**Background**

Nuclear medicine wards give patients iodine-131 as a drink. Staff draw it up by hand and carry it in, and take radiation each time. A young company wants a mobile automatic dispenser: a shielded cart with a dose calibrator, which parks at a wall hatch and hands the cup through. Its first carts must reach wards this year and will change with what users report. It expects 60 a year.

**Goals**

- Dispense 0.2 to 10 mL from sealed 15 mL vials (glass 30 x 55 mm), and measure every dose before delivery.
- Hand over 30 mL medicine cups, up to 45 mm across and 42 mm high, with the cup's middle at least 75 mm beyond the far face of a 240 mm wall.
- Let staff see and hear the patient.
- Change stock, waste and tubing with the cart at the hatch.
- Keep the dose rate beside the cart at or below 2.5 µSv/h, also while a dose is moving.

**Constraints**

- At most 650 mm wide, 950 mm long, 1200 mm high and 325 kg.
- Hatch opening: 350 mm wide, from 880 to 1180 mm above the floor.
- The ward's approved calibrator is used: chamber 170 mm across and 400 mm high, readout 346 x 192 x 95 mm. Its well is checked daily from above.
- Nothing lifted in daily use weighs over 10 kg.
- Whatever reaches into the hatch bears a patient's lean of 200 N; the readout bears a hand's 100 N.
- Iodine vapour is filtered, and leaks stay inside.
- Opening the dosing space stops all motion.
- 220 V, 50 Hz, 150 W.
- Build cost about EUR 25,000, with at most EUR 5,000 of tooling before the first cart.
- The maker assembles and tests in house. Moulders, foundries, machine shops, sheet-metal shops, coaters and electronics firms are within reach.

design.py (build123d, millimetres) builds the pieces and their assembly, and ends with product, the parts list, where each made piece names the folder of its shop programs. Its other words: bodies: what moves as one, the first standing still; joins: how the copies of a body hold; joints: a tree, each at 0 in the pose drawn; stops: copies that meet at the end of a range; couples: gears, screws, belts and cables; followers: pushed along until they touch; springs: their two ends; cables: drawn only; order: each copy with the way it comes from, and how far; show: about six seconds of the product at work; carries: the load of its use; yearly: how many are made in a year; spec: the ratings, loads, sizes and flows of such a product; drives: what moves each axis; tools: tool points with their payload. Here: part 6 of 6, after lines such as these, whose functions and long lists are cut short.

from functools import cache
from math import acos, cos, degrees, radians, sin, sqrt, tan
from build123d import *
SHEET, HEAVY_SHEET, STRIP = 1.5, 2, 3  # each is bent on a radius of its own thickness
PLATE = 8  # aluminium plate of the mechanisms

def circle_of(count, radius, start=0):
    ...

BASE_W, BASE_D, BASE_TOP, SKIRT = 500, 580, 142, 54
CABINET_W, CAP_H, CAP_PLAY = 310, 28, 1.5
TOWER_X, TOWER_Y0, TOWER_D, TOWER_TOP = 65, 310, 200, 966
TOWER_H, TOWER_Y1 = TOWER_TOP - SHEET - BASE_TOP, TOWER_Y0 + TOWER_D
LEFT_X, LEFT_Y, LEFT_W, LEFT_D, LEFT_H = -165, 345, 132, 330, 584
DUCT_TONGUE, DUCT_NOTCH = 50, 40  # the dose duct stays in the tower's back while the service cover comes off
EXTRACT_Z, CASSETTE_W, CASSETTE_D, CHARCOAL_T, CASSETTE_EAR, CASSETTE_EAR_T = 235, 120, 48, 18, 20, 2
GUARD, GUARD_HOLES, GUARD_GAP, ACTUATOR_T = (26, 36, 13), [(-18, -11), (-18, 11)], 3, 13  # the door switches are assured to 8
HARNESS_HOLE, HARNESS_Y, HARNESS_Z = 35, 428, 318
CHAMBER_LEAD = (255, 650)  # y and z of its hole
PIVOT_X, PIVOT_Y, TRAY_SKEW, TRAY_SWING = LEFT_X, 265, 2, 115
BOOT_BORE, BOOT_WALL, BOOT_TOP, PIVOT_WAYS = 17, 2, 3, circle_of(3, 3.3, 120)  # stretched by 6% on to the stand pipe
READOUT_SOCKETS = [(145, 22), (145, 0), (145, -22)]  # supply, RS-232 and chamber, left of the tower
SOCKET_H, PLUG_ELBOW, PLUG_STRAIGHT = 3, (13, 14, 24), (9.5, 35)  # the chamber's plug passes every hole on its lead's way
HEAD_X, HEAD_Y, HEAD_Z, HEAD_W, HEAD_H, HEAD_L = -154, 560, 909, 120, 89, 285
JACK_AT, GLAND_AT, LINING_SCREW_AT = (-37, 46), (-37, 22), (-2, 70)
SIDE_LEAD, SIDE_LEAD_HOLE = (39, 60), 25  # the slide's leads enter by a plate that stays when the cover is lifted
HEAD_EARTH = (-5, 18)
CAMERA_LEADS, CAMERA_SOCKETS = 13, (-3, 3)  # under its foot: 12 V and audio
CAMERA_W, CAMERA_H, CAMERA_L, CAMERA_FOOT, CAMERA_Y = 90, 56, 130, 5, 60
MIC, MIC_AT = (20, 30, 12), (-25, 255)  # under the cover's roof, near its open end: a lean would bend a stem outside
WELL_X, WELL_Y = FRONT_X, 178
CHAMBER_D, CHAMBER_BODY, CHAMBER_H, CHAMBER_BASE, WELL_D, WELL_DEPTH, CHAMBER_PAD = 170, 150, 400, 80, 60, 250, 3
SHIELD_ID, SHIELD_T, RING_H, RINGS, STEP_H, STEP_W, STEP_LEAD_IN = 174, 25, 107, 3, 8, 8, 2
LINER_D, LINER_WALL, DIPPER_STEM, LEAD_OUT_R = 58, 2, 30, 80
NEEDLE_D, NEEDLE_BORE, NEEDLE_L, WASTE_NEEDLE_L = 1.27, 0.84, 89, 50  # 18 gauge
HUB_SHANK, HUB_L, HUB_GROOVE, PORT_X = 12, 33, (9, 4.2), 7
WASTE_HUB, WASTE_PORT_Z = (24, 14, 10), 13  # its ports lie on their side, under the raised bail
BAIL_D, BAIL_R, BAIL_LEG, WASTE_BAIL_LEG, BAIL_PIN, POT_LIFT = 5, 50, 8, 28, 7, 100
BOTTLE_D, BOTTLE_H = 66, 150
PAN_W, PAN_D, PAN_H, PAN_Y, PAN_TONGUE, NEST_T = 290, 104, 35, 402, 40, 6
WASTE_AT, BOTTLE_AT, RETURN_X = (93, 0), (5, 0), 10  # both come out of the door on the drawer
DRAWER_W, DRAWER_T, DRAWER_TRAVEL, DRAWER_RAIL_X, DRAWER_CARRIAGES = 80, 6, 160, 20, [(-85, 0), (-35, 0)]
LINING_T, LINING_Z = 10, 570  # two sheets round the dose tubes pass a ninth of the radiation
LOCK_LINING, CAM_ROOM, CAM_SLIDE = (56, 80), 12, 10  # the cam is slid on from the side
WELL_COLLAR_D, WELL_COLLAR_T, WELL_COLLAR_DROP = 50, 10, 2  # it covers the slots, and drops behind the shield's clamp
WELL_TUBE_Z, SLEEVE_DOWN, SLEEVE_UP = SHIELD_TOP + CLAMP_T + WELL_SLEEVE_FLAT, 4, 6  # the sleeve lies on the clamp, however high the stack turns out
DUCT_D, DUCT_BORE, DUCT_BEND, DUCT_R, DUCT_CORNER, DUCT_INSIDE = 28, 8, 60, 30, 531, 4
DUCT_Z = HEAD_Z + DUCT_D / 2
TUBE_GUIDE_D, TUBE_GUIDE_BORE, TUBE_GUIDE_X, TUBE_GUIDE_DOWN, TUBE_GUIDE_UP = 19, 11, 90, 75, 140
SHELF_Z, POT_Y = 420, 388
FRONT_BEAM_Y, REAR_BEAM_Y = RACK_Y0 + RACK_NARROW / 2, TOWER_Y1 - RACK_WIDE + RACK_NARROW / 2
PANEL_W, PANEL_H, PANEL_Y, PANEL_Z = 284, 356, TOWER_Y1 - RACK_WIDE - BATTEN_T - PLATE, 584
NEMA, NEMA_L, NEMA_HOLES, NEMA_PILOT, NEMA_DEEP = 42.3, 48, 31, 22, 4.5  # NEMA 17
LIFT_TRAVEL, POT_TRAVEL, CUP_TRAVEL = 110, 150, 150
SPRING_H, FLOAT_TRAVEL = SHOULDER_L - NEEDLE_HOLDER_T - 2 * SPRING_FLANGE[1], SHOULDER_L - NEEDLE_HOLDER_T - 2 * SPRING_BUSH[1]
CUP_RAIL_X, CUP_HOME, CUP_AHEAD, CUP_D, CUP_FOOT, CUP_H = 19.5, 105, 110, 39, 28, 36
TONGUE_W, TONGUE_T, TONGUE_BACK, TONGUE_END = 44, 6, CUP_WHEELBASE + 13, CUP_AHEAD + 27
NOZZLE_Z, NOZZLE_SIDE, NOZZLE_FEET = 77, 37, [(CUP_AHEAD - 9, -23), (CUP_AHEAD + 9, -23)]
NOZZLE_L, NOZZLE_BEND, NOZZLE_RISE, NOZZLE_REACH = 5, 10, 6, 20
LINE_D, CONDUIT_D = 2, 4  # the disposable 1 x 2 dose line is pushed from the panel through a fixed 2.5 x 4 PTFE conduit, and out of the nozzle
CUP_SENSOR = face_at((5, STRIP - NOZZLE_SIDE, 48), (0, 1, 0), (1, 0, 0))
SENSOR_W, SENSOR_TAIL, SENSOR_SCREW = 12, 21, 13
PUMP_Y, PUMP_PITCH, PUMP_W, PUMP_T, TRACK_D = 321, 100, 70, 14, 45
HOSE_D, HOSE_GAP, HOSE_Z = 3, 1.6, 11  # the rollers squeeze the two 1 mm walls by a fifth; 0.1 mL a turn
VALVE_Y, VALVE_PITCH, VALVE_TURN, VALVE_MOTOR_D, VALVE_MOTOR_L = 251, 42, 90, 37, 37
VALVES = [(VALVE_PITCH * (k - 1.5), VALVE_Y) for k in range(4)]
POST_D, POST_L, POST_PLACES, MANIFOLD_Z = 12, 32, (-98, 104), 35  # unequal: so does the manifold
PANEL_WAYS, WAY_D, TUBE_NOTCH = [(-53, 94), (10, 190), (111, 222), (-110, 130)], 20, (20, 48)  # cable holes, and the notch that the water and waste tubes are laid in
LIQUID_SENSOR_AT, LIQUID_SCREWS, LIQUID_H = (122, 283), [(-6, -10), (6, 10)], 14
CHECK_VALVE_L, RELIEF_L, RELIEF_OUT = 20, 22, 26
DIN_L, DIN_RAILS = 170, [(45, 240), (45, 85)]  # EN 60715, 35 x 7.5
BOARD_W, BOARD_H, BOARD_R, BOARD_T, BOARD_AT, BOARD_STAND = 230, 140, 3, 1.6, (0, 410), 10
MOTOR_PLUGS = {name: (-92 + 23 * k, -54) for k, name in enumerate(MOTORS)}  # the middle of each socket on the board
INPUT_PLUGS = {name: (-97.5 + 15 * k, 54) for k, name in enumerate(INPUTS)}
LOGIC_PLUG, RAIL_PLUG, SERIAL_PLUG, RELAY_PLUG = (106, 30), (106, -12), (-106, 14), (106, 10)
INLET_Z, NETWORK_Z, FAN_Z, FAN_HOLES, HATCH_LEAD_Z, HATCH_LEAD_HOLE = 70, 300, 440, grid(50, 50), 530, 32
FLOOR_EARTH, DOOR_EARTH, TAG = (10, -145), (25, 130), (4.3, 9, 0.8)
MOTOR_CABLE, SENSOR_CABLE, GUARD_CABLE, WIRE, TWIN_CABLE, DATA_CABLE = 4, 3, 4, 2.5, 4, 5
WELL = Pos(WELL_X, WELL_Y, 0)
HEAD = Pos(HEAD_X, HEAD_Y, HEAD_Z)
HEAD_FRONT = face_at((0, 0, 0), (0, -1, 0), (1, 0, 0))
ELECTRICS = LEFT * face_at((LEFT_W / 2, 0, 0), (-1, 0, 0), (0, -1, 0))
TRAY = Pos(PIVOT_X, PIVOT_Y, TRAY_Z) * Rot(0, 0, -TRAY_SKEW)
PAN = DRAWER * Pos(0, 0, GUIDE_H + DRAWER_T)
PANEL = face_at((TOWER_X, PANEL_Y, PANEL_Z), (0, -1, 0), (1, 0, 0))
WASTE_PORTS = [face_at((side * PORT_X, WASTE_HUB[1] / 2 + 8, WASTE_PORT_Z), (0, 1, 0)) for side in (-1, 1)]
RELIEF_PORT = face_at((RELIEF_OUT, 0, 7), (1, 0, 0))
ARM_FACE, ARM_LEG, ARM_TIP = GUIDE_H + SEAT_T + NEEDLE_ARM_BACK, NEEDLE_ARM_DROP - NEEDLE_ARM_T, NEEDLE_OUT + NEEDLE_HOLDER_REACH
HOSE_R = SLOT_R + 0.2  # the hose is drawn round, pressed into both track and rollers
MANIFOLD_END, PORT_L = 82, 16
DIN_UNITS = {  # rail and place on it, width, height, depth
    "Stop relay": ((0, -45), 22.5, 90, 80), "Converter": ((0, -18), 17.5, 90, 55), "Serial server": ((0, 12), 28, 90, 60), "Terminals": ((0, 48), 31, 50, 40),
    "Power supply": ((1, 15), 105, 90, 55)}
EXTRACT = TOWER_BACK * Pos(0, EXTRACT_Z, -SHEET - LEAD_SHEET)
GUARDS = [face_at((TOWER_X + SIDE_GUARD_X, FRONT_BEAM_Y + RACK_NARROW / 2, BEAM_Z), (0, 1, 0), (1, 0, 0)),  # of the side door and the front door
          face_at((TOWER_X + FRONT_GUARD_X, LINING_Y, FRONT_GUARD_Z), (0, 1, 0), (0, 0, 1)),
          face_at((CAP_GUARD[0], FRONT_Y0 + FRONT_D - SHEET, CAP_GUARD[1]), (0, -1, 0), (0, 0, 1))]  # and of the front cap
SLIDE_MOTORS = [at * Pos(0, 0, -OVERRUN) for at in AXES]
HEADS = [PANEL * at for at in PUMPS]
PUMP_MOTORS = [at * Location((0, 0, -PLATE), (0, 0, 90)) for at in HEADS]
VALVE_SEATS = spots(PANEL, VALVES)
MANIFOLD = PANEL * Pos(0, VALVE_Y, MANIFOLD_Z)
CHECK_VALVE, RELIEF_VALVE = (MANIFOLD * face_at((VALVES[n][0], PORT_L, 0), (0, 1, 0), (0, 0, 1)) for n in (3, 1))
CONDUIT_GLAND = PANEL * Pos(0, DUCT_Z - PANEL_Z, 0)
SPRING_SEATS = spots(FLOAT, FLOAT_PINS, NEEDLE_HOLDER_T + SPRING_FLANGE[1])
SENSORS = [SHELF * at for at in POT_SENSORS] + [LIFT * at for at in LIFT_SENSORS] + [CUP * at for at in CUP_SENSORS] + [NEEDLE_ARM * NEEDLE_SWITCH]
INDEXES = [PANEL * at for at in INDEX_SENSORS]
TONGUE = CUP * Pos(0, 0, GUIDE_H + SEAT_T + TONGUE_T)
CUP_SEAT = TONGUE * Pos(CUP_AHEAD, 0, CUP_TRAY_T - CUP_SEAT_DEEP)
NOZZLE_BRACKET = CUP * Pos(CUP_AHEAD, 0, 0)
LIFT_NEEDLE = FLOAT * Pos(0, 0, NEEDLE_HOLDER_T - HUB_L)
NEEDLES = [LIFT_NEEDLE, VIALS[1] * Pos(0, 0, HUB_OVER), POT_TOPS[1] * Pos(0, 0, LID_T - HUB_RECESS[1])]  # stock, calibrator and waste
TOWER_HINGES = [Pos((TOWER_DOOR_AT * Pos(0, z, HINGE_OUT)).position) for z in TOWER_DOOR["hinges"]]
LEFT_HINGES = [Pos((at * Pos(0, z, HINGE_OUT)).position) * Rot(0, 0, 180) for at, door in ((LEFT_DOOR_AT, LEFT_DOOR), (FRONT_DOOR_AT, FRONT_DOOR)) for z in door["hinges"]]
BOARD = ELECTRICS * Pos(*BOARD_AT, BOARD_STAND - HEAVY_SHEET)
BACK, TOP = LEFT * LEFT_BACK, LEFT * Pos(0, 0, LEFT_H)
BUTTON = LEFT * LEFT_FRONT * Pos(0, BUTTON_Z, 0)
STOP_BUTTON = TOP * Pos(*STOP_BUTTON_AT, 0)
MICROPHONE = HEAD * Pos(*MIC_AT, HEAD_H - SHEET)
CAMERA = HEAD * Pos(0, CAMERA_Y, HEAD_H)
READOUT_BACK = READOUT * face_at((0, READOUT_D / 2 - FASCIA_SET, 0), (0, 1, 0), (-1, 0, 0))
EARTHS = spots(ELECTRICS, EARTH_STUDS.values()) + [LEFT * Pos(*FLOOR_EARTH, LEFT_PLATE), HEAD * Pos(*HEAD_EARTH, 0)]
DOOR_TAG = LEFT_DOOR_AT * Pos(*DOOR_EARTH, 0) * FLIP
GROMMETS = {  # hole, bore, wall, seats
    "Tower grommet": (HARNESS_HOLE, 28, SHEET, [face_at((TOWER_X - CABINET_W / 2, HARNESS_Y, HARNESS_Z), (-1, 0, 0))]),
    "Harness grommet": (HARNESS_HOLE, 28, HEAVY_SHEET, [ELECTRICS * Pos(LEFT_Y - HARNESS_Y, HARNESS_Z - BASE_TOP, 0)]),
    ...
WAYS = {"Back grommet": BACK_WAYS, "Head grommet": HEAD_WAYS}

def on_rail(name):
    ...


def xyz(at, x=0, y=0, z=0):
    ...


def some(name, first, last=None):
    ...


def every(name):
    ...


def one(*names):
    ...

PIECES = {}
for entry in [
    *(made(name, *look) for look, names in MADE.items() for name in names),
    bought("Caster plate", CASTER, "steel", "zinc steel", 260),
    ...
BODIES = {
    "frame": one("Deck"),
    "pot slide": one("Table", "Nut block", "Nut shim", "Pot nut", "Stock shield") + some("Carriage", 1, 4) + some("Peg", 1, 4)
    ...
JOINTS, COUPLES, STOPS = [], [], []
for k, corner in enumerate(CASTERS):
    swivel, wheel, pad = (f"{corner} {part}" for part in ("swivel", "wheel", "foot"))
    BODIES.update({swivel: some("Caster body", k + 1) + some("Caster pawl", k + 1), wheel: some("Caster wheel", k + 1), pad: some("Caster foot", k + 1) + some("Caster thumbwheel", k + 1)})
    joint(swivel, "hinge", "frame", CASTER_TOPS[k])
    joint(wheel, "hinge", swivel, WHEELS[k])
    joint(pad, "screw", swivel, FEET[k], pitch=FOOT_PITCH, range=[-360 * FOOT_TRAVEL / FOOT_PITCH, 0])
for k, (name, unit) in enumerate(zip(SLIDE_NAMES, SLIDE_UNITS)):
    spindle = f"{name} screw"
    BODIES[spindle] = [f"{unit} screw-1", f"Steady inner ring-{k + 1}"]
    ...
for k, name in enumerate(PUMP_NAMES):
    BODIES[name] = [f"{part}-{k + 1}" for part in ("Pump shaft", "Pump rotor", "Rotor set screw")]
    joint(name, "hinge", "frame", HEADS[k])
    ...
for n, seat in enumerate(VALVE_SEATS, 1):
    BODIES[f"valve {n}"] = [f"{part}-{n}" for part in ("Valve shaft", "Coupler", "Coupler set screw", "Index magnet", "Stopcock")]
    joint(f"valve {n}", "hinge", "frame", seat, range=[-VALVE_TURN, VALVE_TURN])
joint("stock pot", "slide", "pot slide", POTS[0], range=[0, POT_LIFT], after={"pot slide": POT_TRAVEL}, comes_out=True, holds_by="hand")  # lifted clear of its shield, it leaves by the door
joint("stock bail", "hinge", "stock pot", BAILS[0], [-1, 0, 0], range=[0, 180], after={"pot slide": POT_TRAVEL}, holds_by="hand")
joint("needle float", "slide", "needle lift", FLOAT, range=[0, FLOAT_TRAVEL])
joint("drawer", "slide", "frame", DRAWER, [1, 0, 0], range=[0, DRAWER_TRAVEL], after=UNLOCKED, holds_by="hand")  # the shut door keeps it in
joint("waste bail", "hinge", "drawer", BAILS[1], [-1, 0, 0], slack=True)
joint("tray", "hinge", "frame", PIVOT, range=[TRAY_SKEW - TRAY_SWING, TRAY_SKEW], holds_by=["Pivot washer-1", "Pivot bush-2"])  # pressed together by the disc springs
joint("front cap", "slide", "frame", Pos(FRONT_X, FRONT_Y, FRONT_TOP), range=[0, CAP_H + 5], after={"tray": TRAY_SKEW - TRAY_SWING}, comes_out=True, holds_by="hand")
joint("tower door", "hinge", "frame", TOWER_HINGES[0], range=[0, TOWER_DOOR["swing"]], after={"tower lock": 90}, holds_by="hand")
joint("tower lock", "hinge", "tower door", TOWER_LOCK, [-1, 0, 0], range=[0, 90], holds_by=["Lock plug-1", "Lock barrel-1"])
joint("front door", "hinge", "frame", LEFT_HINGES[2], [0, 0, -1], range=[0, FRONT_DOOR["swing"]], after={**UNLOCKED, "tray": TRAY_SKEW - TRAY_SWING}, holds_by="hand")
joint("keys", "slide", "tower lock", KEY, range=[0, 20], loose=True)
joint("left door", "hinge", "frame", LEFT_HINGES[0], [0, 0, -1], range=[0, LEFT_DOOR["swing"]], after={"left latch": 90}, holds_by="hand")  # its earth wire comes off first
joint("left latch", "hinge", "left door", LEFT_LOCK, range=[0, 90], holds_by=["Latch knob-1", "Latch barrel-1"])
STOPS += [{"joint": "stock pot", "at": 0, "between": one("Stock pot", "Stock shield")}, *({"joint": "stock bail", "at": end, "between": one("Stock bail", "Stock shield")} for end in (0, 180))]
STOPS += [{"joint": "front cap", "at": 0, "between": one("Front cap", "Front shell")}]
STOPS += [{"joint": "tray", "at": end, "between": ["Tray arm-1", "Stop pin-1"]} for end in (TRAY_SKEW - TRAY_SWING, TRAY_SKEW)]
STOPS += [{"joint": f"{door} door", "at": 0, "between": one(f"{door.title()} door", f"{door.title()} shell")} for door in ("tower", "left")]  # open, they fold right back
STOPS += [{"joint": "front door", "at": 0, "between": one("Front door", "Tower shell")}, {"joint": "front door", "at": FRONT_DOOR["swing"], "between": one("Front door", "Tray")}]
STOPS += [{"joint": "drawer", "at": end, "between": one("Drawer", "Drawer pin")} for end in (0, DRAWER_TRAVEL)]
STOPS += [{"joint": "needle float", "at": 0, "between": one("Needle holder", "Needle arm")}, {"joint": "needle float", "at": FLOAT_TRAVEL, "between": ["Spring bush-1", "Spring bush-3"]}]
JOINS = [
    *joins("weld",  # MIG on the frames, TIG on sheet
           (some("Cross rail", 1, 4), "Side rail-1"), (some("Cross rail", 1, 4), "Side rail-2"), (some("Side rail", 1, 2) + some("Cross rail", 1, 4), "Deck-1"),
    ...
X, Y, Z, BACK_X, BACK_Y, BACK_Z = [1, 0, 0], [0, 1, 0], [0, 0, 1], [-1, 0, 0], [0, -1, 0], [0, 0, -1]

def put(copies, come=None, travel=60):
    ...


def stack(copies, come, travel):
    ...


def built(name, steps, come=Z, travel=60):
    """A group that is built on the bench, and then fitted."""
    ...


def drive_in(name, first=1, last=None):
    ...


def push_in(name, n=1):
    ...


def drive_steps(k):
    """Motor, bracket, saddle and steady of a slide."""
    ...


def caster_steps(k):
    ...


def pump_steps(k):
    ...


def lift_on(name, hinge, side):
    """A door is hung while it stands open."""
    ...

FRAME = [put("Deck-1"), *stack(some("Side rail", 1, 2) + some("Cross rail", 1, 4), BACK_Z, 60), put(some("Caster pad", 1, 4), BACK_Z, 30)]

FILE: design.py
CALIBRATOR = [  # it is stacked in the open, by hoist, before its cabinet goes on
    put("Shield cradle-1", Z, 20), *(step for n in range(1, 5) for step in built(f"tie rod {n}", [put(f"Tie rod-{n}"), put(f"Tie nut-{n}", BACK_Z, 30)], Z, 30)), put(some("Tie nut", 9, 12), BACK_Z, 15),
    *stack(one("Lead floor", "Chamber pad", "Lead plinth") + some("Lead ring", 1, RINGS), Z, 600), put(one("Chamber base", "Electrometer", "Chamber"), Z, 600), *stack(one("Lead roof", "Shield clamp"), Z, 160),
    put(some("Tie nut", 5, 8), Z, 30), put("Well liner-1", Z, 400),
    *built("dipper", [put("Dipper-1"), put(["Vial-2", "Vial seal-2"], Z, 300), *stack(["Needle guide-1", "Twin needle-2", "Vent filter-2"], Z, 300)], Z, 400)]
POT_SLIDE = [
    put("Shelf-1"), put(one("Kerb") + some("Pot rail", 1, 2), Z, 20), *drive_in("Rail screw", 1, 20), put(["Carriage-3", "Carriage-4"], BACK_X, 120), put(["Carriage-1", "Carriage-2"], BACK_X, 80),
    put(some("Proximity switch", 1, 2), Z, 20), *drive_in("Sensor screw", 1, 2), *built("pot drive", drive_steps(0), BACK_Z, 60), *drive_in("End screw", 1, 4)]
POT_TABLE = [put("Drain pipe-1", Z, 230), *stack(one("Drip dish", "Nut shim", "Table"), Z, 20), *drive_in("Table screw"), *drive_in("Nut block screw"), put(some("Peg", 1, 4), Z, 20), *drive_in("Peg screw"), put("Stock shield-1", Z, 520)]
STOCK_STEPS = [put(one("Stock pot", "Stock bail")), put(one("Vial sleeve", "Vial pad"), Z, 100), put(one("Vial", "Vial seal"), Z, 110), put("Pot lid-1", Z, 40)]
NEEDLE_STEPS = [put("Needle holder-1", Z, 20), put("Needle switch-1", BACK_Y, 30), *drive_in("Sensor screw", 7, 7),
                *stack(some("Spring bush", 1, 2) + some("Needle spring", 1, 2) + some("Spring bush", 3, 4), Z, 30), put(some("Shoulder screw", 1, 2), Z, 45),
                put("Twin needle-1", Z, 130), *drive_in("Needle screw"), put("Vent filter-1", Z, 20)]
MECHANISM = [
    put("Panel-1"), put(some("Pump dowel", 1, 4), BACK_Y, 20), *pump_steps(0), *pump_steps(1),
    *(put([f"Valve motor-{n}", f"Valve shaft-{n}"], Y, 30) for n in range(1, 5)), *drive_in("Valve motor screw"),
    *(step for n in range(1, 5) for step in built(f"coupler {n}", [put(f"Coupler-{n}"), put(f"Index magnet-{n}", BACK_Z, 10)], BACK_Y, 30)), *drive_in("Coupler set screw"),
    put(some("Pump housing", 1, 2), BACK_Y, 30), put(some("Pump hose", 1, 2), BACK_Y, 20), put(some("Pump cover", 1, 2), BACK_Y, 10), *drive_in("Pump screw"),
    put(some("Index switch", 1, 4) + some("Proximity switch", 3, 4) + one("Liquid sensor"), BACK_Y, 30),
    *drive_in("Sensor screw", 3, 4), *drive_in("Sensor screw", 8), *drive_in("Liquid sensor screw"),
    put("Lift rail-1", BACK_Y, 20), *drive_in("Rail screw", 21, 26), put("Carriage-5", Z, 45),
    *built("lift drive", drive_steps(1), BACK_Y, 60), *drive_in("End screw", 5, 8), put("Needle arm-1", BACK_Y, 30), *drive_in("Needle arm screw"),
    *NEEDLE_STEPS, put(["Gland-2", "Transport plug-1"], BACK_Y, 20),
    put(some("Valve post", 1, 2), BACK_Y, 20), *drive_in("Post screw"), put(one("Manifold") + some("Stopcock", 1, 4), BACK_Y, 30), *drive_in("Thumb screw", 1, 2),
    put(one("Check valve", "Relief valve"), Z, 8), put("Vent filter-4", Z, 8)]
WASTE_STEPS = [put(one("Waste pot", "Waste bail")), put(one("Waste vial", "Waste seal"), Z, 110), put("Pot lid-2", Z, 40), put("Waste needle-1", Z, 60), put("Vent filter-3", Y, 10)]
PAN_STEPS = [put("Drip pan-1"), put("Pan end-1", BACK_X, 10), put("Pan end-2", X, 10), put("Pot nest-1", Z, 40), *built("waste pot", WASTE_STEPS, Z, 40), put("Diluent bottle-1", Z, 40)]
RACK_STEPS = [put("Rack foot-1"), put(some("Upright", 1, 2) + some("Post", 1, 2), Z, 30), put("Front beam-1", Z, 30), put("Rear beam-1", Y, 60), put(some("Panel batten", 1, 2), BACK_Y, 20)]
DRAWER_STEPS = [put("Drawer rail-1", Z, 20), *drive_in("Rail screw", 37), *stack(["Carriage-9", "Carriage-8"], BACK_X, 100), put("Drawer pin-1", Z, 20), put("Drawer-1", Z, 20), *drive_in("Drawer screw")]
TOWER_STEPS = [
    put("Tower shell-1"), put(some("Right hinge pin", 1, 2), X, 20), put(["Cap nut-3", *some("Left hinge pin", 3, 4)], BACK_X, 10), *stack(one("Front lining", "Side lining", "Jamb lining"), Y, 200),
    *drive_in("Front switch screw"), put("Door switch-2", Y, 25), put(some("Lining nut", 4, 5), Y, 15),
    {"group": "front door", "steps": [
        put("Front door-1"), put(some("Left hinge knuckle", 3, 4), BACK_X, 20), put(["Door keeper-1", "Lift stop-3"], Y, 20), put("Name plate-1", BACK_Y, 10), put(some("Rivet", 1, 4), BACK_Y, 10),
        put("Front door lining-1", Y, 50), put("Door actuator-2", Y, 20)]},
    lift_on("front door", LEFT_HINGES[2], -1),
    {"group": "tower door", "steps": [
        put("Tower door-1"), put(some("Right hinge knuckle", 1, 2), X, 20), put(one("Lift stop", "Door bolt") + some("Clinch nut", 1, 4), BACK_X, 10), put("Door lining-1", BACK_X, 40),
        *built("lock", [put("Latch bracket-1"), put(one("Lock barrel", "Lock plug"), X, 50), put("Barrel nut-1", BACK_X, 45)], X, 30), *drive_in("Latch screw"), *drive_in("Lock lining screw")]},
    lift_on("tower door", TOWER_HINGES[0], 1), {"put": ["Lock cam-1"], "path": [[-2, 0, 0], [0, CAM_SLIDE, 0], [-30, 0, 0], [0, 200, 0]]},
    *({"put": [copy], "path": [[-20, 0, 0], [0, 200, 0]]} for copy in one("Cam washer", "Cam screw")),
    put("Lock lining-1", BACK_X, 20), put(some("Lining nut", 2, 3), BACK_X, 15), push_in("Tower grommet")]
BACK_STEPS = [
    put("Tower back-1"), put(some("Cap nut", 1, 2) + some("Back nut", 7, 8), Y, 10), put(some("Back nut", 1, 6), BACK_Y, 10), put("Back lining-1", BACK_Y, 15),
    put("Extract fan-1", BACK_Y, 20), *drive_in("Extract screw"), put(some("Fan nut", 5, 8), Y, 10), put("Charcoal cassette-1", BACK_Y, 40), *drive_in("Thumb screw", 3)]
COVER_STEPS = [
    put("Hatch cover-1"), put(some("Cover nut", 1, 4), Z, 10), put("Head lining-1", Y, HEAD_L), *drive_in("Lining screw"), put("Lining nut-1", Y, 12),
    put(one("Camera jack", "Gland"), BACK_Y, 20), put(one("Jack nut", "Gland nut"), Y, 20),
    put("Microphone-1", BACK_Z, 20), put(one("Camera", "Camera lens"), Z, 20), put("Camera screw-1", BACK_Z, 12)]
HEAD_STEPS = [
    put("Arm plate-1"), put("Cup rail-1", Z, 20), *drive_in("Rail screw", 27, 36), *stack(some("Carriage", 6, 7), BACK_Y, 100), put(some("Proximity switch", 5, 6), Z, 20), *drive_in("Sensor screw", 5, 6),
    *built("cup drive", drive_steps(2), Z, 60), *drive_in("End screw", 9),
    *built("nozzle", [put("Nozzle bracket-1"), put("Nozzle-1", Z, 20)], X, 60),
    put(every("Nozzle bracket screw"), Z, NOZZLE_Z + 15), put("Cup sensor-1", BACK_X, 15), *drive_in("Cup sensor screw"),
    put("Tongue spacer-1", Z, 20), put("Cup tongue-1", Y, 260), *drive_in("Tongue screw"), *built("cup socket", [put("Cup socket-1"), put("Cup-1", Z, 20)], Y, 240), *drive_in("Socket screw"),
    put("Cable plate-1", BACK_X, 10), *drive_in("Cable plate screw"), push_in("Head grommet"), put("Earth tag-6", Z, 10), *drive_in("Earth screw", 6)]  # it is wired before its cover goes on
ELECTRICS_STEPS = [
    put("Electrics plate-1"), put(some("Standoff", 1, 6) + some("Clinch nut", 11, 18), X, 15), push_in("Harness grommet"), push_in("Chamber grommet"),
    put(some("DIN rail", 1, 2), BACK_X, 20), *stack(one(*DIN_UNITS), BACK_Y, 160), *drive_in("DIN rail screw"), put(some("Earth tag", 1, 4), BACK_X, 10), *drive_in("Earth screw", 1, 4),
    put("Controller board-1", BACK_X, 20), *drive_in("Board screw")]
LEFT_STEPS = [
    put("Left shell-1"), {"put": some("Clinch nut", 5, 10), "path": [[-10, 0, 0], [0, 0, LEFT_H]]}, put("Left top-1", Z, 20), put("Left floor-1", BACK_Z, 20), put(some("Left hinge pin", 1, 2), BACK_X, 20),
    *({"put": [copy], "path": [[0, 0, 10], [0, 40, 0], [LEFT_W, 0, 0]]} for copy in ("Earth tag-5", "Earth screw-5")),
    {"group": "left door", "steps": [put("Left door-1"), put(some("Left hinge knuckle", 1, 2), BACK_X, 20), put(one("Latch barrel", "Latch knob"), BACK_X, 20), put(["Lift stop-2", "Barrel nut-2"], X, 20),
                                     *drive_in("Earth stud"), *stack(["Earth tag-7", "Earth nut-1"], X, 12)]},
    lift_on("left door", LEFT_HINGES[0], -1), {"put": ["Latch cam-1"], "path": [[20, 0, 0], [0, 60, 0], [160, 0, 0]]}, put("Cam washer-2", X, 10), *drive_in("Cam screw", 2),
    *built("pivot", [put("Pivot hub-1"), put(["Pivot bush-1", "Stop pin-1"], Z, 20), put("Pivot bush-2", BACK_Z, 20), put("Pivot pin-1", Z, 60),
                     *stack(["Pivot washer-1", *some("Disc spring", 1, 2), "Pivot washer-2", "Circlip-1"], BACK_Z, 20)], Z, 30), *drive_in("Hub screw"),  # the circlip goes on under a hand press
    put(one("Power button", "Power lamp"), BACK_Y, 40), put("Barrel nut-3", Y, 35), put(one("Stop button", "Stop head"), Z, 60), put("Ring nut-2", BACK_Z, 50),
    put(one("Mains inlet", "Network socket"), Y, 40), put("Ring nut-1", BACK_Y, 40), *drive_in("Inlet screw"), put(some("Inlet nut", 1, 2), BACK_Y, 40),
    put("Fan-1", BACK_Y, 20), *drive_in("Fan screw"), put(some("Fan nut", 1, 4), BACK_Y, 15), push_in("Back grommet"),
    *built("electrics", ELECTRICS_STEPS, X, 110), *drive_in("Electrics screw")]
ORDER = [
    *FRAME, *(step for k in range(4) for step in caster_steps(k)), put("Base cover-1", Z, 80),
    *built("rack", RACK_STEPS), *drive_in("Rack bolt"), *stack(some("Lower corner lining", 1, 2) + some("Corner lining", 1, 2), Z, 820), put("Lower hinge lining-1", BACK_Y, 20),
    put("Door switch-1", Y, 20), *drive_in("Side switch screw"),
    *DRAWER_STEPS, {"group": "pan", "steps": PAN_STEPS}, {"put": ["@pan"], "path": [[0, 0, 8], [320, 0, 0]]},
    {"group": "pot slide", "steps": POT_SLIDE}, {"put": ["@pot slide"], "path": [[0, 0, 60], [0, -200, 0]]}, put(some("Shelf washer", 1, 4), Z, 10), *drive_in("Shelf screw"),
    put("Hinge lining-1", X, 40), put("Tube guide-1", Z, 400), *POT_TABLE, *built("stock pot", STOCK_STEPS, Z, 520), *built("mechanism", MECHANISM, Z, 400),
    *({"put": some("Panel screw", n, n + 2), "path": [[0, -18, 0], [out, 0, 0]]} for n, out in ((1, -40), (4, 40))),
    *CALIBRATOR, *built("front cabinet", [put("Front shell-1"), put("Front back-1", Y, 30), put(some("Foot nut", 1, 4), Z, 10),
                                         *drive_in("Cap switch screw"), put("Door switch-3", BACK_Y, 25), put(some("Lining nut", 6, 7), BACK_Y, 15)], Z, 600), *drive_in("Front foot screw"),
    *built("tower", TOWER_STEPS, Z, 850), *drive_in("Side screw"), {"put": ["Door actuator-1"], "path": [[-2, 0, 0], [0, 0, -45], [-30, 0, 0], [0, 200, 0]]},
    {"put": ["Well sleeve-1"], "path": [[0, 0, WELL_COLLAR_DROP + 0.5], [0, -24, 0], [0, 0, 120]]}, put("Well cap-1", Z, 120), *built("tower back", BACK_STEPS, Y, 60), *drive_in("Back screw"),
    *built("left cabinet", LEFT_STEPS, BACK_X, 160), *drive_in("Left foot screw"),
    *built("arm bracket", [put("Arm bracket-1"), put(some("Gusset", 1, 2), Y, 70)], Y, 30), *drive_in("Bracket screw"), *built("hatch head", HEAD_STEPS, Z, 100), *drive_in("Arm screw"),
    {"put": ["Dose duct-1"], "path": [[0, 65, 0], [0, 0, 100]]}, *built("hatch cover", COVER_STEPS, Z, 100), *drive_in("Cover screw"),
    *built("front cap", [put("Front cap-1"), put("Door actuator-3", BACK_Z, 20)]), *built("tower cap", [put("Tower cap-1"), put("Cap lining-1", BACK_Z, 40)]), *drive_in("Cap screw"),
    {"group": "service cover", "steps": [put("Service cover-1"), put("Service lining-1", BACK_Y, 15)]},
    {"put": ["@service cover"], "path": [[0, LINING_T + 2, 0], [0, 0, -DUCT_NOTCH], [0, 60, 0]]}, *drive_in("Service screw"),
    *built("tray", [put("Tray-1"), put("Tray arm-1", BACK_Z, 20)], Z, 220), *drive_in("Tray screw"), put("Pivot boot-1", Z, 30), put([f"{name}-1" for name in PIECES if name.startswith("Readout")], Z, 200),
    *built("keys", [put(one("Key", "Key bow")), put(["Key-2", "Key bow-2"], BACK_Z, 30), {"put": ["Key ring-1"], "in_place": "opened"}], X, 30)]

# ---------------------------------------------------------------- cables and tubes but for those that hang from the hatch head
# Plugs on the board and motors, Luer lock fittings and the ties that hold the harness every 150 are left off
BLACK_CABLE, GREY_CABLE, BLUE_CABLE, WHITE_CABLE, EARTH_WIRE = "black rubber", "grey rubber", "#1f5fb5 plastic", "white plastic", "green plastic"
RISER_Y, LANE_X, LANE_PITCH, LANE_TOP = TOWER_Y1 - LINING_T - 5, -51, 4, 450
SLOTS = sorted(((4.6 * (k - (n - 1) / 2), 4 * row) for row, n in zip(range(-2, 3), (4, 5, 6, 5, 4)) for k in range(n)), reverse=True)  # in the harness grommets
CABLES = []


def on(frame, *points):
    return [xyz(frame, *p) for p in points]


def run(body, corners, radius):
    """Places and headings along a line with rounded corners."""
    line = [Vector(c) for c in corners]
    legs = [b - a for a, b in zip(line, line[1:])]
    room = [leg.length / (1 if k in (0, len(legs) - 1) else 2) - 0.2 for k, leg in enumerate(legs)]
    ways = [leg.normalized() for leg in legs]
    places = [(line[0], ways[0])]
    for k, corner in enumerate(line[1:-1]):
        back = min(max(radius * tan(radians(ways[k].get_angle(ways[k + 1]) / 2)), radius / 2), room[k], room[k + 1])
        places += [(corner - ways[k] * back, ways[k]), (corner + ways[k + 1] * back, ways[k + 1])]
    return [[body, [round(v, 2) for v in place], [round(v, 4) for v in heading]] for place, heading in [*places, (line[-1], ways[-1])]]


def cable(d, finish, *corners, radius=None, then=None):
    """then: the moving body that it goes on to after a free span, and its corners there."""
    radius = radius or 5 * d
    CABLES.append({"d": d, "finish": finish, "through": run("frame", corners, radius) + (run(*then, radius) if then else [])})


def from_board(plug, height):
    return on(BOARD, (*plug, BOARD_T), (*plug, height))


def terminal(name, side, across=0, out=25):
    """The way out of a rail unit's upper (1) or lower (-1) terminals."""
    _, _, h, depth = DIN_UNITS[name]
    return on(on_rail(name), (across, side * h / 2, depth - 16), (across, side * (h / 2 + out), depth - 16))


def from_server(along, height):
    return on(on_rail("Serial server"), (0, along, DIN_UNITS["Serial server"][3] + 4), (0, along, height))


def from_tag(at, angle, length):
    return on(at * Rot(0, 0, angle), (TAG[1] / 2, 0, 1.3), (length, 0, 1.3))


def into_sensor(at, ahead=15):
    return on(at, (-SENSOR_TAIL - ahead, 0, 3), (-SENSOR_TAIL, 0, 3))


def into_motor(at, ahead=18):
    return on(at, (0, NEMA / 2 + 5 + ahead, 5 - NEMA_L), (0, NEMA / 2 + 5, 5 - NEMA_L))


def into_needle(n, side, above):
    return on(NEEDLES[n], (side * PORT_X, 0, HUB_L + 12 + above), (side * PORT_X, 0, HUB_L + 12))


def from_hose(n, side, ahead):
    end = -PUMP_W / 2 - 8
    return on(HEADS[n], (end, side * HOSE_R, HOSE_Z), (end - ahead, side * HOSE_R, HOSE_Z))


def from_valve(n, out):
    x = VALVES[n][0]
    return on(PANEL, (x, VALVE_Y + PORT_L, MANIFOLD_Z), (x, VALVE_Y + 2 * PORT_L, MANIFOLD_Z), (x, VALVE_Y + 2 * PORT_L, out))


def through_panel(n, dx, dy, out):
    x, y = PANEL_WAYS[n]
    return on(PANEL, (x + dx, y + dy, PANEL_Y - RISER_Y), (x + dx, y + dy, out))


def leads(name):
    return (MOTOR_CABLE, BLACK_CABLE, MOTOR_PLUGS[name]) if name in MOTOR_PLUGS else (SENSOR_CABLE, BLUE_CABLE, INPUT_PLUGS[name])


def into_tower(name, slot, x):
    """From the board, down the plate and through both grommets."""
    dy, dz = slot
    u, height = LEFT_Y - HARNESS_Y - dy, 42 - 1.2 * dz
    return from_board(leads(name)[2], height) + on(BOARD, (u, -105, height), (u, HARNESS_Z + dz - BASE_TOP - BOARD_AT[1], height)) + [(x, HARNESS_Y + dy, HARNESS_Z + dz)]


def from_rail(name, across, slot, x):
    """From a rail unit's lower terminals through both grommets."""
    (dy, dz), (_, _, h, depth) = slot, DIN_UNITS[name]
    level = HARNESS_Z + dz - BASE_TOP
    return terminal(name, -1, across, DIN_RAILS[0][1] - h / 2 - level) + [xyz(ELECTRICS, LEFT_Y - HARNESS_Y - dy, level, depth - 16), (x, HARNESS_Y + dy, HARNESS_Z + dz)]


def valve_lead(n):
    return on(VALVE_SEATS[n], (0, -85, PANEL_Y - RISER_Y), (0, -45, -VALVE_MOTOR_L), (0, -21, -VALVE_MOTOR_L))


def index_lead(n, dx, dy, out):
    bend, end = into_sensor(INDEXES[n], 11)
    return through_panel(2, dx, dy, out) + on(PANEL, (VALVES[n][0] + SENSOR_TAIL + 11, PANEL_WAYS[2][1] + dy, out)) + [bend, end]


def pot_lead(n):
    bend, end = into_sensor(SENSORS[n], 42)
    x = bend[0] + (-21 if n else 18)
    return [(x, RISER_Y, bend[2] + 8), (x, *bend[1:]), bend, end]


RISERS = {  # from left to right on the tower's back wall, and on from there
    "pot home": pot_lead(0), "needle": through_panel(3, 0, 0, ARM_FACE + 3) + on(PANEL, (PANEL_WAYS[3][0], PANEL_WAYS[3][1] + 25, ARM_FACE + 3)), "dose pump": into_motor(PUMP_MOTORS[0]), "valve 1": valve_lead(0),
    "lift home": through_panel(0, -3, -1, 3) + into_sensor(SENSORS[2])[1:], "lift end": through_panel(0, 3, 1, 3) + into_sensor(SENSORS[3])[1:], "valve 2": valve_lead(1),
    "needle lift": through_panel(1, -3, 4, 68) + into_motor(SLIDE_MOTORS[1]), "valve 3": valve_lead(2), "valve 4": valve_lead(3), "diluent pump": into_motor(PUMP_MOTORS[1]),
    "liquid": through_panel(2, -4, 3, 7) + on(PANEL * Pos(*LIQUID_SENSOR_AT, 0), (-6, -15, 4)),
    "index 3": index_lead(2, -1.5, -2, 23), "index 1": index_lead(0, 1.5, -2, 28), "index 4": index_lead(3, 4.5, 2, 23), "index 2": index_lead(1, 7.5, 2, 28), "pot end": pot_lead(1)}
for k, (name, onward) in enumerate(RISERS.items()):
    x, top = LANE_X + k * LANE_PITCH, onward[0][0]
    rise = {"pot home": [], "pot end": [(x, RISER_Y, 355), (top, RISER_Y, 355)]}.get(name, [(x, RISER_Y, LANE_TOP), (top, RISER_Y, LANE_TOP + 170)])
    slot, loop = SLOTS[k + 1], ("needle lift", into_sensor(SENSORS[-1], 6)) if name == "needle" else None
    cable(*leads(name)[:2], *into_tower(name, slot, x), (x, RISER_Y, HARNESS_Z + slot[1]), *rise, *onward, radius=4 * leads(name)[0], then=loop)
*_, under = into_motor(SLIDE_MOTORS[0])
cable(MOTOR_CABLE, BLACK_CABLE, *into_tower("pot slide", SLOTS[-1], -40), (-40, POT_Y, HARNESS_Z), (*under[:2], HARNESS_Z), under)
slot, x = SLOTS[len(RISERS) + 1], LANE_X + len(RISERS) * LANE_PITCH
notch = on(EXTRACT, (0, HARNESS_Z + slot[1] - EXTRACT_Z, -1.7), (0, 30, -1.7))
cable(SENSOR_CABLE, BLACK_CABLE, *from_rail("Terminals", 3, slot, x), (x, *notch[0][1:]), *notch, radius=10)  # the extract fan runs whenever the mains is on
side_switch, front_switch, cap_switch = (xyz(at, -GUARD[0], 0, 4) for at in GUARDS)  # the doors' two are wired to the stop relay, which reports them to the board
cable(GUARD_CABLE, "yellow plastic", cap_switch, (*cap_switch[:2], CHAMBER_LEAD[1]), (-72, CHAMBER_LEAD[0] + 5.5, CHAMBER_LEAD[1]), (-120, CHAMBER_LEAD[0] + 5.5, CHAMBER_LEAD[1]),
      *on(STOP_BUTTON, (6, 0, -76), (6, 0, -47)))  # the front cap's passes beside the chamber's lead, and is in series with the stop button
cable(GUARD_CABLE, "yellow plastic", *from_rail("Stop relay", -7, SLOTS[-2], -48), (-48, side_switch[1], HARNESS_Z + SLOTS[-2][1]), (-48, *side_switch[1:]), side_switch)
x, wall, under = LANE_X - LANE_PITCH, TOWER_X - CABINET_W / 2 + SHEET + LINING_T + 3, PANEL_Z - 9
cable(GUARD_CABLE, "yellow plastic", *from_rail("Stop relay", 7, SLOTS[0], x), (x, RISER_Y, HARNESS_Z + SLOTS[0][1]), (x, RISER_Y, under), (x, PANEL_Y + PLATE, under), (wall, PANEL_Y - 15, under),
      (wall, front_switch[1], under), (wall, front_switch[1], front_switch[2] - 21), (*front_switch[:2], front_switch[2] - 21), front_switch, radius=10)
cable(SENSOR_CABLE, BLUE_CABLE, *terminal("Stop relay", 1, 3, 36), *from_board(INPUT_PLUGS["door"], 72)[::-1])

BACK_WAY, HEAD_WAY = ({name: Vector(xyz(GROMMETS[entry][3][0], *at)) for name, at in ways.items()} for entry, ways in WAYS.items())
HANGING = [(-238, 556, 712), (-264, 565, 795), (-266, 580, 905)]
IN_HEAD = {
    "cup pusher": into_motor(SLIDE_MOTORS[2], 14)[1:],
    "cup home": on(HEAD, (45.5, 41, 64), (45.5, 41, 3)) + into_sensor(SENSORS[4], 14),
    "cup end": on(HEAD, (51, 38, 56), (51, 38, 8.5), (51, 228, 8.5)) + into_sensor(SENSORS[5])[1:],
    "cup": on(HEAD, (51, 34, 66), (51, 90, 66), (51, 150, 48)) + on(NOZZLE_BRACKET * CUP_SENSOR, (-SENSOR_TAIL, 0, 3))}
for (name, onward), (a, b) in zip(IN_HEAD.items(), circle_of(4, 3.3, 135)):
    d, finish, plug = leads(name)
    hole, entry = BACK_WAY[name], HEAD_WAY[name]
    above = [(onward[0][0], entry.Y, entry.Z)] if name == "cup pusher" else [entry + (25, 0, 0)]
    cable(d, finish, *from_board(plug, 82 - a), hole - (0, 50, 0), hole + (0, 44 - b, 0), *(Vector(p) + (a, -b, 0) for p in HANGING), entry - (38, 0, 0), *above, *onward, radius=12 * d)
hole, entry = BACK_WAY["earth"], HEAD_WAY["earth"]
tag, corner = from_tag(EARTHS[5], 90, SIDE_LEAD[0] - HEAD_EARTH[1])
cable(WIRE, EARTH_WIRE, *from_tag(EARTHS[3], 0, 65), (hole.X, xyz(EARTHS[3], 65)[1], hole.Z), hole + (0, 44, 0), *HANGING, entry - (38, 0, 0), (corner[0], entry.Y, entry.Z), corner, tag, radius=36)
hole = BACK_WAY["network"]
cable(DATA_CABLE, WHITE_CABLE, *from_server(18, 104), hole - (0, 40, 0), hole + (0, 40, 0), (-169, 538, 805), (-188, 524, 955),
      *on(CAMERA, (0, -CAMERA_L / 2 - 28, CAMERA_FOOT + 22), (0, 4 - CAMERA_L / 2, CAMERA_FOOT + 22)), radius=60)
hole = BACK_WAY["12 V"]
cable(TWIN_CABLE, "#3c3a9a plastic", *terminal("Converter", 1, -4, 20), xyz(on_rail("Converter"), -4, 65, 98), hole - (0, 55, 0), hole + (0, 44, 0), (-196, 524, 805),
      *on(HEAD * HEAD_FRONT, (*GLAND_AT, 48), (*GLAND_AT, -26), (JACK_AT[0], JACK_AT[1] + 1, -26), (JACK_AT[0], JACK_AT[1] + 1, -13)), radius=24)
SUPPLY_IN, AUDIO_IN = (on(CAMERA, (x, CAMERA_LEADS, -15), (x, CAMERA_LEADS, 0)) for x in CAMERA_SOCKETS)
cable(TWIN_CABLE, BLACK_CABLE, xyz(HEAD * HEAD_FRONT * Pos(*JACK_AT, 0), 3.25, 0, -11), xyz(HEAD, -3, 16, 74), *SUPPLY_IN)
cable(TWIN_CABLE, GREY_CABLE, *on(MICROPHONE, (0, -MIC[1] / 2, 3 - MIC[2]), (0, -55, 3 - MIC[2])), xyz(HEAD, 3, 100, 74), *AUDIO_IN, radius=40)  # the microphone's screened lead stays under the cover

CHAMBER_WAY = [(WELL_X - LEAD_OUT_R, WELL_Y, BASE_TOP + SHIELD_T + CHAMBER_PAD + CHAMBER_BASE + 10), (WELL_X - LEAD_OUT_R, WELL_Y, CHAMBER_LEAD[1]), (-55, *CHAMBER_LEAD), (-125, *CHAMBER_LEAD)]
DRIP_LOOP = on(on_rail("Converter"), (4, 72, 69), (4, 25, 69), (4, 25, 104), (4, 90, 104))  # its lowest point hangs clear of the converter and the power supply
for k, (d, finish, start) in enumerate([(TWIN_CABLE, BLACK_CABLE, terminal("Converter", 1, 4, 27) + DRIP_LOOP),
                                        (TWIN_CABLE, GREY_CABLE, from_server(6, 110)), (DATA_CABLE, BLACK_CABLE, CHAMBER_WAY)]):
    x, y = PIVOT_WAYS[k]
    inside = [] if start is CHAMBER_WAY else [(PIVOT_X - 14 - 6 * k, PIVOT_Y + 40, 590), (PIVOT_X - 14 - 6 * k, PIVOT_Y + 25, 630)]
    socket, out = READOUT_BACK * Pos(*READOUT_SOCKETS[k], SOCKET_H), PLUG_ELBOW[1] / 2
    if start is CHAMBER_WAY:
        plug = on(TRAY, (x, y, 56), (12, 68, 52)) + on(socket, (0, 0, PLUG_STRAIGHT[1] + 22), (0, 0, PLUG_STRAIGHT[1]))
    else:
        plug = on(TRAY, (x, y, 44)) + on(socket, (PLUG_ELBOW[2] + 32, 0, out), (PLUG_ELBOW[2], 0, out))
    cable(d, finish, *start, *inside, then=("tray", [xyz(TRAY, x, y, -85), *plug]))

for across, colour, place in ((-44, "brown", -1), (-38.5, "blue", 1)):
    tab = on(BACK * Pos(7 * place, INLET_Z - 13.5, 0), (0, 0, -32), (0, 0, -48))  # in fully insulated receptacles
    cable(WIRE, f"{colour} plastic", *tab, *terminal("Power supply", -1, across, 22 + 2 * place)[::-1])
cable(WIRE, EARTH_WIRE, *on(BACK * Pos(0, INLET_Z - 13.5, 0), (0, 0, -32), (0, 0, -50)), *from_tag(EARTHS[0], 0, 20)[::-1])
cable(WIRE, EARTH_WIRE, *from_tag(EARTHS[1], 180, 28), xyz(EARTHS[4], 0, 38, 25), *from_tag(EARTHS[4], 90, 38)[::-1])
cable(WIRE, EARTH_WIRE, *from_tag(EARTHS[2], 0, 40), *on(EARTHS[2], (40, 0, 30), (40, -20, 30)),
      then=("left door", [xyz(DOOR_TAG, 0, 55, 20), *from_tag(DOOR_TAG, 90, 25)[::-1]]))
for colour, across in (("red", 6), ("black", 12)):
    cable(WIRE, f"{colour} plastic", *terminal("Power supply", 1, 33 + across, 15), *terminal("Terminals", -1, across, 15)[::-1])
for name, across, drop in (("Serial server", -12, 22), ("Converter", -6, 32), ("Stop relay", 0, 42)):
    cable(TWIN_CABLE, GREY_CABLE, *terminal("Terminals", -1, across, drop + 20), *terminal(name, -1, 0, drop)[::-1])
cable(TWIN_CABLE, GREY_CABLE, *terminal("Terminals", 1, 12, 30), *on(ELECTRICS, (128, 330, 60), (128, 500, 62)), *on(BUTTON, (4, 0, -52), (4, 0, -30)))
cable(TWIN_CABLE, GREY_CABLE, *from_board(LOGIC_PLUG, 62), *on(BUTTON, (-4, 0, -58), (-4, 0, -30)))
cable(DATA_CABLE, GREY_CABLE, *terminal("Stop relay", 1, 6, 25), *from_board(RAIL_PLUG, 60)[::-1])
cable(SENSOR_CABLE, GREY_CABLE, *terminal("Stop relay", 1, 0, 32), *from_board(RELAY_PLUG, 66)[::-1])
cable(TWIN_CABLE, "yellow plastic", *terminal("Stop relay", 1, -6, 40), *on(STOP_BUTTON, (-16, 0, -100), (0, 0, -70), (0, 0, -47)))
cable(SENSOR_CABLE, BLACK_CABLE, *terminal("Terminals", 1, -6, 40), *on(ELECTRICS, (87, 305, 76), (-120, 380, 76)), *on(BACK * Pos(0, FAN_Z, 0), (0, -55, -14), (0, -30, -14)))
cable(TWIN_CABLE, GREY_CABLE, *from_server(-6, 94), *from_board(SERIAL_PLUG, 76)[::-1])
cable(DATA_CABLE, GREY_CABLE, *from_server(-18, 100), *on(BACK * Pos(0, NETWORK_Z, 0), (24, -10, -90), (0, 0, -55), (0, 0, -20)))

MANIFOLD_PORTS = [on(MANIFOLD, (s * MANIFOLD_END, -PORT_L, 0), (s * MANIFOLD_END, -PORT_L - 30, 0)) for s in (-1, 1)]

cable(HOSE_D, "clear", *from_valve(0, 92), *on(PANEL, (8, 240, 92), (8, 118, 92), (-10, 118, 92)),  # valve 1: stock
      then=("needle float", [xyz(LIFT_NEEDLE, 18, -24, HUB_L + 46), *into_needle(0, -1, 34)]))
cable(HOSE_D, "clear", *from_hose(1, -1, 16), xyz(PANEL, 109, PUMP_Y + HOSE_R, 66), *on(RELIEF_VALVE, (31, 0, RELIEF_L + 18), (0, 0, RELIEF_L + 18), (0, 0, RELIEF_L)))  # valve 2: clean water
WASTE_DROP, RETURN_DROP, WATER_DROP = (  # side by side through the tube guide; from there they hang free to the drawer
    on(PANEL, (x, 170, 3), (x, TUBE_NOTCH[1] / 2, 3), (x, TUBE_NOTCH[1] / 2, PANEL_Y - REAR_BEAM_Y)) + [(TOWER_X + x, REAR_BEAM_Y, z), (TOWER_X + x, PAN_Y + 50, z)]
    for x, z in ((TUBE_GUIDE_X - 3.3, 322), (TUBE_GUIDE_X, 326), (TUBE_GUIDE_X + 3.3, 330)))
cable(HOSE_D, "clear", *from_valve(2, 60), *on(PANEL, (58, 262, 60), (58, 195, 60)), *WASTE_DROP,  # valve 3: waste
      then=("drawer", on(NEEDLES[2], (-80, 40, WASTE_PORT_Z + 6), (-PORT_X, 40, WASTE_PORT_Z)) + [xyz(NEEDLES[2] * WASTE_PORTS[0])]))
for x, drop, start in ((0, WATER_DROP, from_hose(1, 1, 14) + on(PANEL, (107, PUMP_Y - HOSE_R, 52), (107, 200, 52))),  # from the bottle to the diluent pump
                       (RETURN_X, RETURN_DROP, on(RELIEF_VALVE * RELIEF_PORT, (0, 0, 0), (0, 0, 16)) + on(PANEL, (76, 262, 77), (76, 195, 77)))):  # and back from the relief valve
    cable(HOSE_D, "clear", *start, *drop, then=("drawer", on(PAN * Pos(*BOTTLE_AT, SHEET + BOTTLE_H), (x, 22, 20), (x, 0, 20), (x, 0, 0))))
cable(HOSE_D, "clear", *MANIFOLD_PORTS[0], xyz(PANEL, -113, VALVE_Y - PORT_L - 30, MANIFOLD_Z), *from_hose(0, -1, 20)[::-1])
cable(HOSE_D, "clear", *from_hose(0, 1, 20), *on(PANEL, (-113, PUMP_Y + HOSE_R, 96), (-113, WELL_TUBE_Z - PANEL_Z, 96)), (WELL_X, PANEL_Y - 96, WELL_TUBE_Z),
      *on(WELL, (0, 32, WELL_TUBE_Z), (-PORT_X, 0, WELL_TUBE_Z)), into_needle(1, -1, 0)[1])  # through the well sleeve to the calibrator
x, duct = LIQUID_SENSOR_AT[0], Location((TOWER_X, DUCT_CORNER, DUCT_Z), (0, 0, DUCT_BEND))
mouth, rise = xyz(CONDUIT_GLAND, z=22), xyz(duct, 0, (TOWER_X - HEAD_X - 46) / sin(radians(DUCT_BEND)))
cable(LINE_D, "clear", *MANIFOLD_PORTS[1], *on(PANEL, (x + 8, VALVE_Y - PORT_L - 30, 22), (x, 248, 9.5), (x, 306, 9.5), (x, DUCT_Z - PANEL_Z, 46), (0, DUCT_Z - PANEL_Z, 46)), mouth)  # the dose line, past the liquid sensor
cable(CONDUIT_D, WHITE_CABLE, mouth, (TOWER_X, DUCT_CORNER, DUCT_Z), rise, *on(HEAD, (46, 105, 56), (CUP_RAIL_X, 175, NOZZLE_Z + NOZZLE_RISE)),  # its conduit, through the duct to the nozzle
      xyz(NOZZLE_BRACKET, 8 - NOZZLE_REACH, 0, NOZZLE_Z + NOZZLE_RISE), radius=DUCT_R)

product = {
    "name": "Automatic iodine-131 dispenser cart",
    "yearly": 60,
    "pieces": PIECES,
    "bodies": BODIES,
    "joins": JOINS,
    "joints": JOINTS,
    "stops": STOPS,
    "couples": COUPLES,
    "followers": [{"joint": "needle float", "between": one("Twin needle", "Pot lid"), "toward": -1}],  # the hub lands 3 before the lift's end, and the needle switch stops the lift
    "springs": [{"copy": f"Needle spring-{n}", "from": ["needle float", xyz(at)], "to": ["needle lift", xyz(at, z=SPRING_H)]} for n, at in enumerate(SPRING_SEATS, 1)],
    "drives": [
        {"joint": "pot slide", "by": ["Pot stator-1", "Pot screw-1"], "rated": 100, "peak": 120, "speed": 30},
        {"joint": "needle lift", "by": ["Lift stator-1", "Lift screw-1"], "rated": 150, "peak": 200, "speed": 20},
        {"joint": "cup pusher", "by": ["Slide stator-1", "Slide screw-1"], "rated": 20, "peak": 60, "speed": 30},  # its current is held down: a patient can reach it
        {"joint": "dose pump", "by": ["Pump stator-1", "Pump shaft-1"], "rated": 0.4, "peak": 0.5, "speed": 900},
        {"joint": "diluent pump", "by": ["Pump stator-2", "Pump shaft-2"], "rated": 0.4, "peak": 0.5, "speed": 1800},
        *({"joint": f"valve {n}", "by": [f"Valve motor-{n}", f"Valve shaft-{n}"], "rated": 0.5, "peak": 0.6, "speed": 90} for n in range(1, 5))],
    "tools": [{"on": "Cup socket-1", "at": xyz(CUP_SEAT, z=CUP_H / 2), "payload_kg": 0.05},
              {"on": "Twin needle-1", "at": xyz(LIFT_NEEDLE, z=-NEEDLE_L), "payload_kg": 6.1}],
    # Supply rails
    #   220 V 1 A: inlet with switch, filter and 2 A fuse -> brown and blue wires -> power supply; earth -> its own stud on the plate
    #     green wires from further studs to the left cabinet's floor (screwed to the deck), its door and the hatch head; tower and tray hold 24 V at most
    #   24 V 6.25 A: power supply -> red and black wires -> terminals -> twin cables to stop relay, converter, serial server, fan and extract fan
    #   24 V 0.5 A logic: terminals -> power button -> board J1; 5 V 1 A from the board's regulator U2 feeds its processor and the drivers' logic
    #   24 V 5 A motors: stop relay -> board J2; the stop button, the front cap's switch in series with it, and both door switches (yellow four-core cables, two channels each) drop the relay, whose signal contact the board reads on J3
    #   12 V 2.5 A: converter -> readout (black cable), and by the violet cable through the gland -> jack -> camera, which feeds the microphone
    # Motors, each by a black 4 x 0.34 mm2 cable from its own driver module (DRV8825 with heat sink, 2.2 A) and keyed socket; no brakes and no encoders
    #   pot slide A1 J11, dose pump A2 J12, needle lift A5 J15, diluent pump A8 J18: 1.7 A a phase; cup pusher A9 J19, valves A3, A4, A6, A7 on J13, J14, J16, J17: 0.4 A
    # Sensors, each by a blue three-core cable to a 24 V input: J21 to J34 in the order of INPUTS; "door" comes from the relay, and no drive can run with a door open
    #   "needle" ends the lift's stroke; before the hub can have landed, or not at all, it is an alarm
    # Liquid: stock, clean water and air enter the manifold by valves 1, 2 and 4, and waste leaves it by valve 3; at -90 a valve joins its port to the dose pump's end, at +90 to the nozzle's
    #   the needle pierces each stock vial once, and stays in it until it is changed; air comes in by valve 4, which opens to the dose pump's end only, through a check valve
    #   in the wash the diluent pump runs a tenth ahead of the dose pump, and the surplus goes back to the bottle through the 0.5 bar relief valve
    #   every vial breathes through a charcoal filter, and the tower through the extract fan's cassette
    #   the controller adds up what it pumps to waste, and stops for a new vial at 45 mL
    # Data: chamber -> readout (screened); readout -> serial server and board J4 -> serial server (RS-232); camera -> serial server (white) -> network socket
    "cables": CABLES,
    "order": ORDER,
    "show": [
        {"move": {"pot slide": POT_TRAVEL}, "seconds": 0.5},
        {"move": {"tower lock": 90}, "seconds": 0.2},
        {"move": {"tower door": 100, "stock bail": 90}, "seconds": 0.4},
        {"move": {"stock pot": POT_LIFT, "drawer": DRAWER_TRAVEL}, "seconds": 0.4},  # stock and waste are changed in their carrying pots
        {"move": {"stock pot": 0, "drawer": 0}, "seconds": 0.4},
        {"move": {"tower door": 0, "stock bail": 0}, "seconds": 0.4},
        {"move": {"tower lock": 0}, "seconds": 0.2},
        {"move": {"pot slide": 0}, "seconds": 0.5},
        {"move": {"needle lift": LIFT_TRAVEL, "valve 1": -VALVE_TURN}, "seconds": 0.5},  # the needle goes in, and stays for all the doses of this vial
        {"move": {"dose pump": 720}, "seconds": 0.3, "steady": True},  # a portion is drawn
        {"move": {"valve 1": 0, "valve 4": -VALVE_TURN}, "seconds": 0.2},
        {"move": {"dose pump": 1440}, "seconds": 0.3, "steady": True},  # air follows it
        {"move": {"valve 4": 0, "valve 2": -VALVE_TURN}, "seconds": 0.2},
        {"move": {"dose pump": 2160, "diluent pump": -800}, "seconds": 0.3, "steady": True},  # water washes it into the calibrator
        {"move": {"valve 2": 0}, "seconds": 0.2},
        {"move": {"dose pump": 720}, "seconds": 0.4, "steady": True},  # measured, it goes to the cup
        {"move": {"valve 2": VALVE_TURN}, "seconds": 0.2},
        {"move": {"diluent pump": -1520}, "seconds": 0.3, "steady": True},  # water rinses the line and tops the cup up
        {"move": {"valve 2": 0}, "seconds": 0.2},
        {"move": {"dose pump": 0}, "seconds": 0.3, "steady": True},  # air from the calibrator vial's vent blows the line clear
        {"move": {"cup pusher": CUP_TRAVEL, "valve 3": -VALVE_TURN}, "seconds": 0.8}],  # the cup is handed through; the pump's line opens to waste
    "carries": [{"on": ["Tray-1"], "newtons": 100}],  # a leaning hand, on top of the readout
    "spec": {"grams": 255000, "size": [554, 854, 1061], "volts": 220, "watts": 150,
             "loads": [{"on": "Arm plate-1", "newtons": 200, "way": [0, 0, -1], "at": xyz(HEAD, 0, HEAD_L - 10, 0)},  # a patient leans on the head
                       {"on": "Cup tongue-1", "newtons": 200, "way": [0, 0, -1], "at": xyz(TONGUE, TONGUE_END - 3)}],  # or on the tongue
             "flows": [{"of": "water", "bar": 1, "in": xyz(MANIFOLD, -MANIFOLD_END, 2 - PORT_L, 0), "out": xyz(MANIFOLD, MANIFOLD_END, 2 - PORT_L, 0),
                        "open": {"valve 1": 0}, "shut": {"valve 1": -VALVE_TURN}, "bore": 1}]},
}
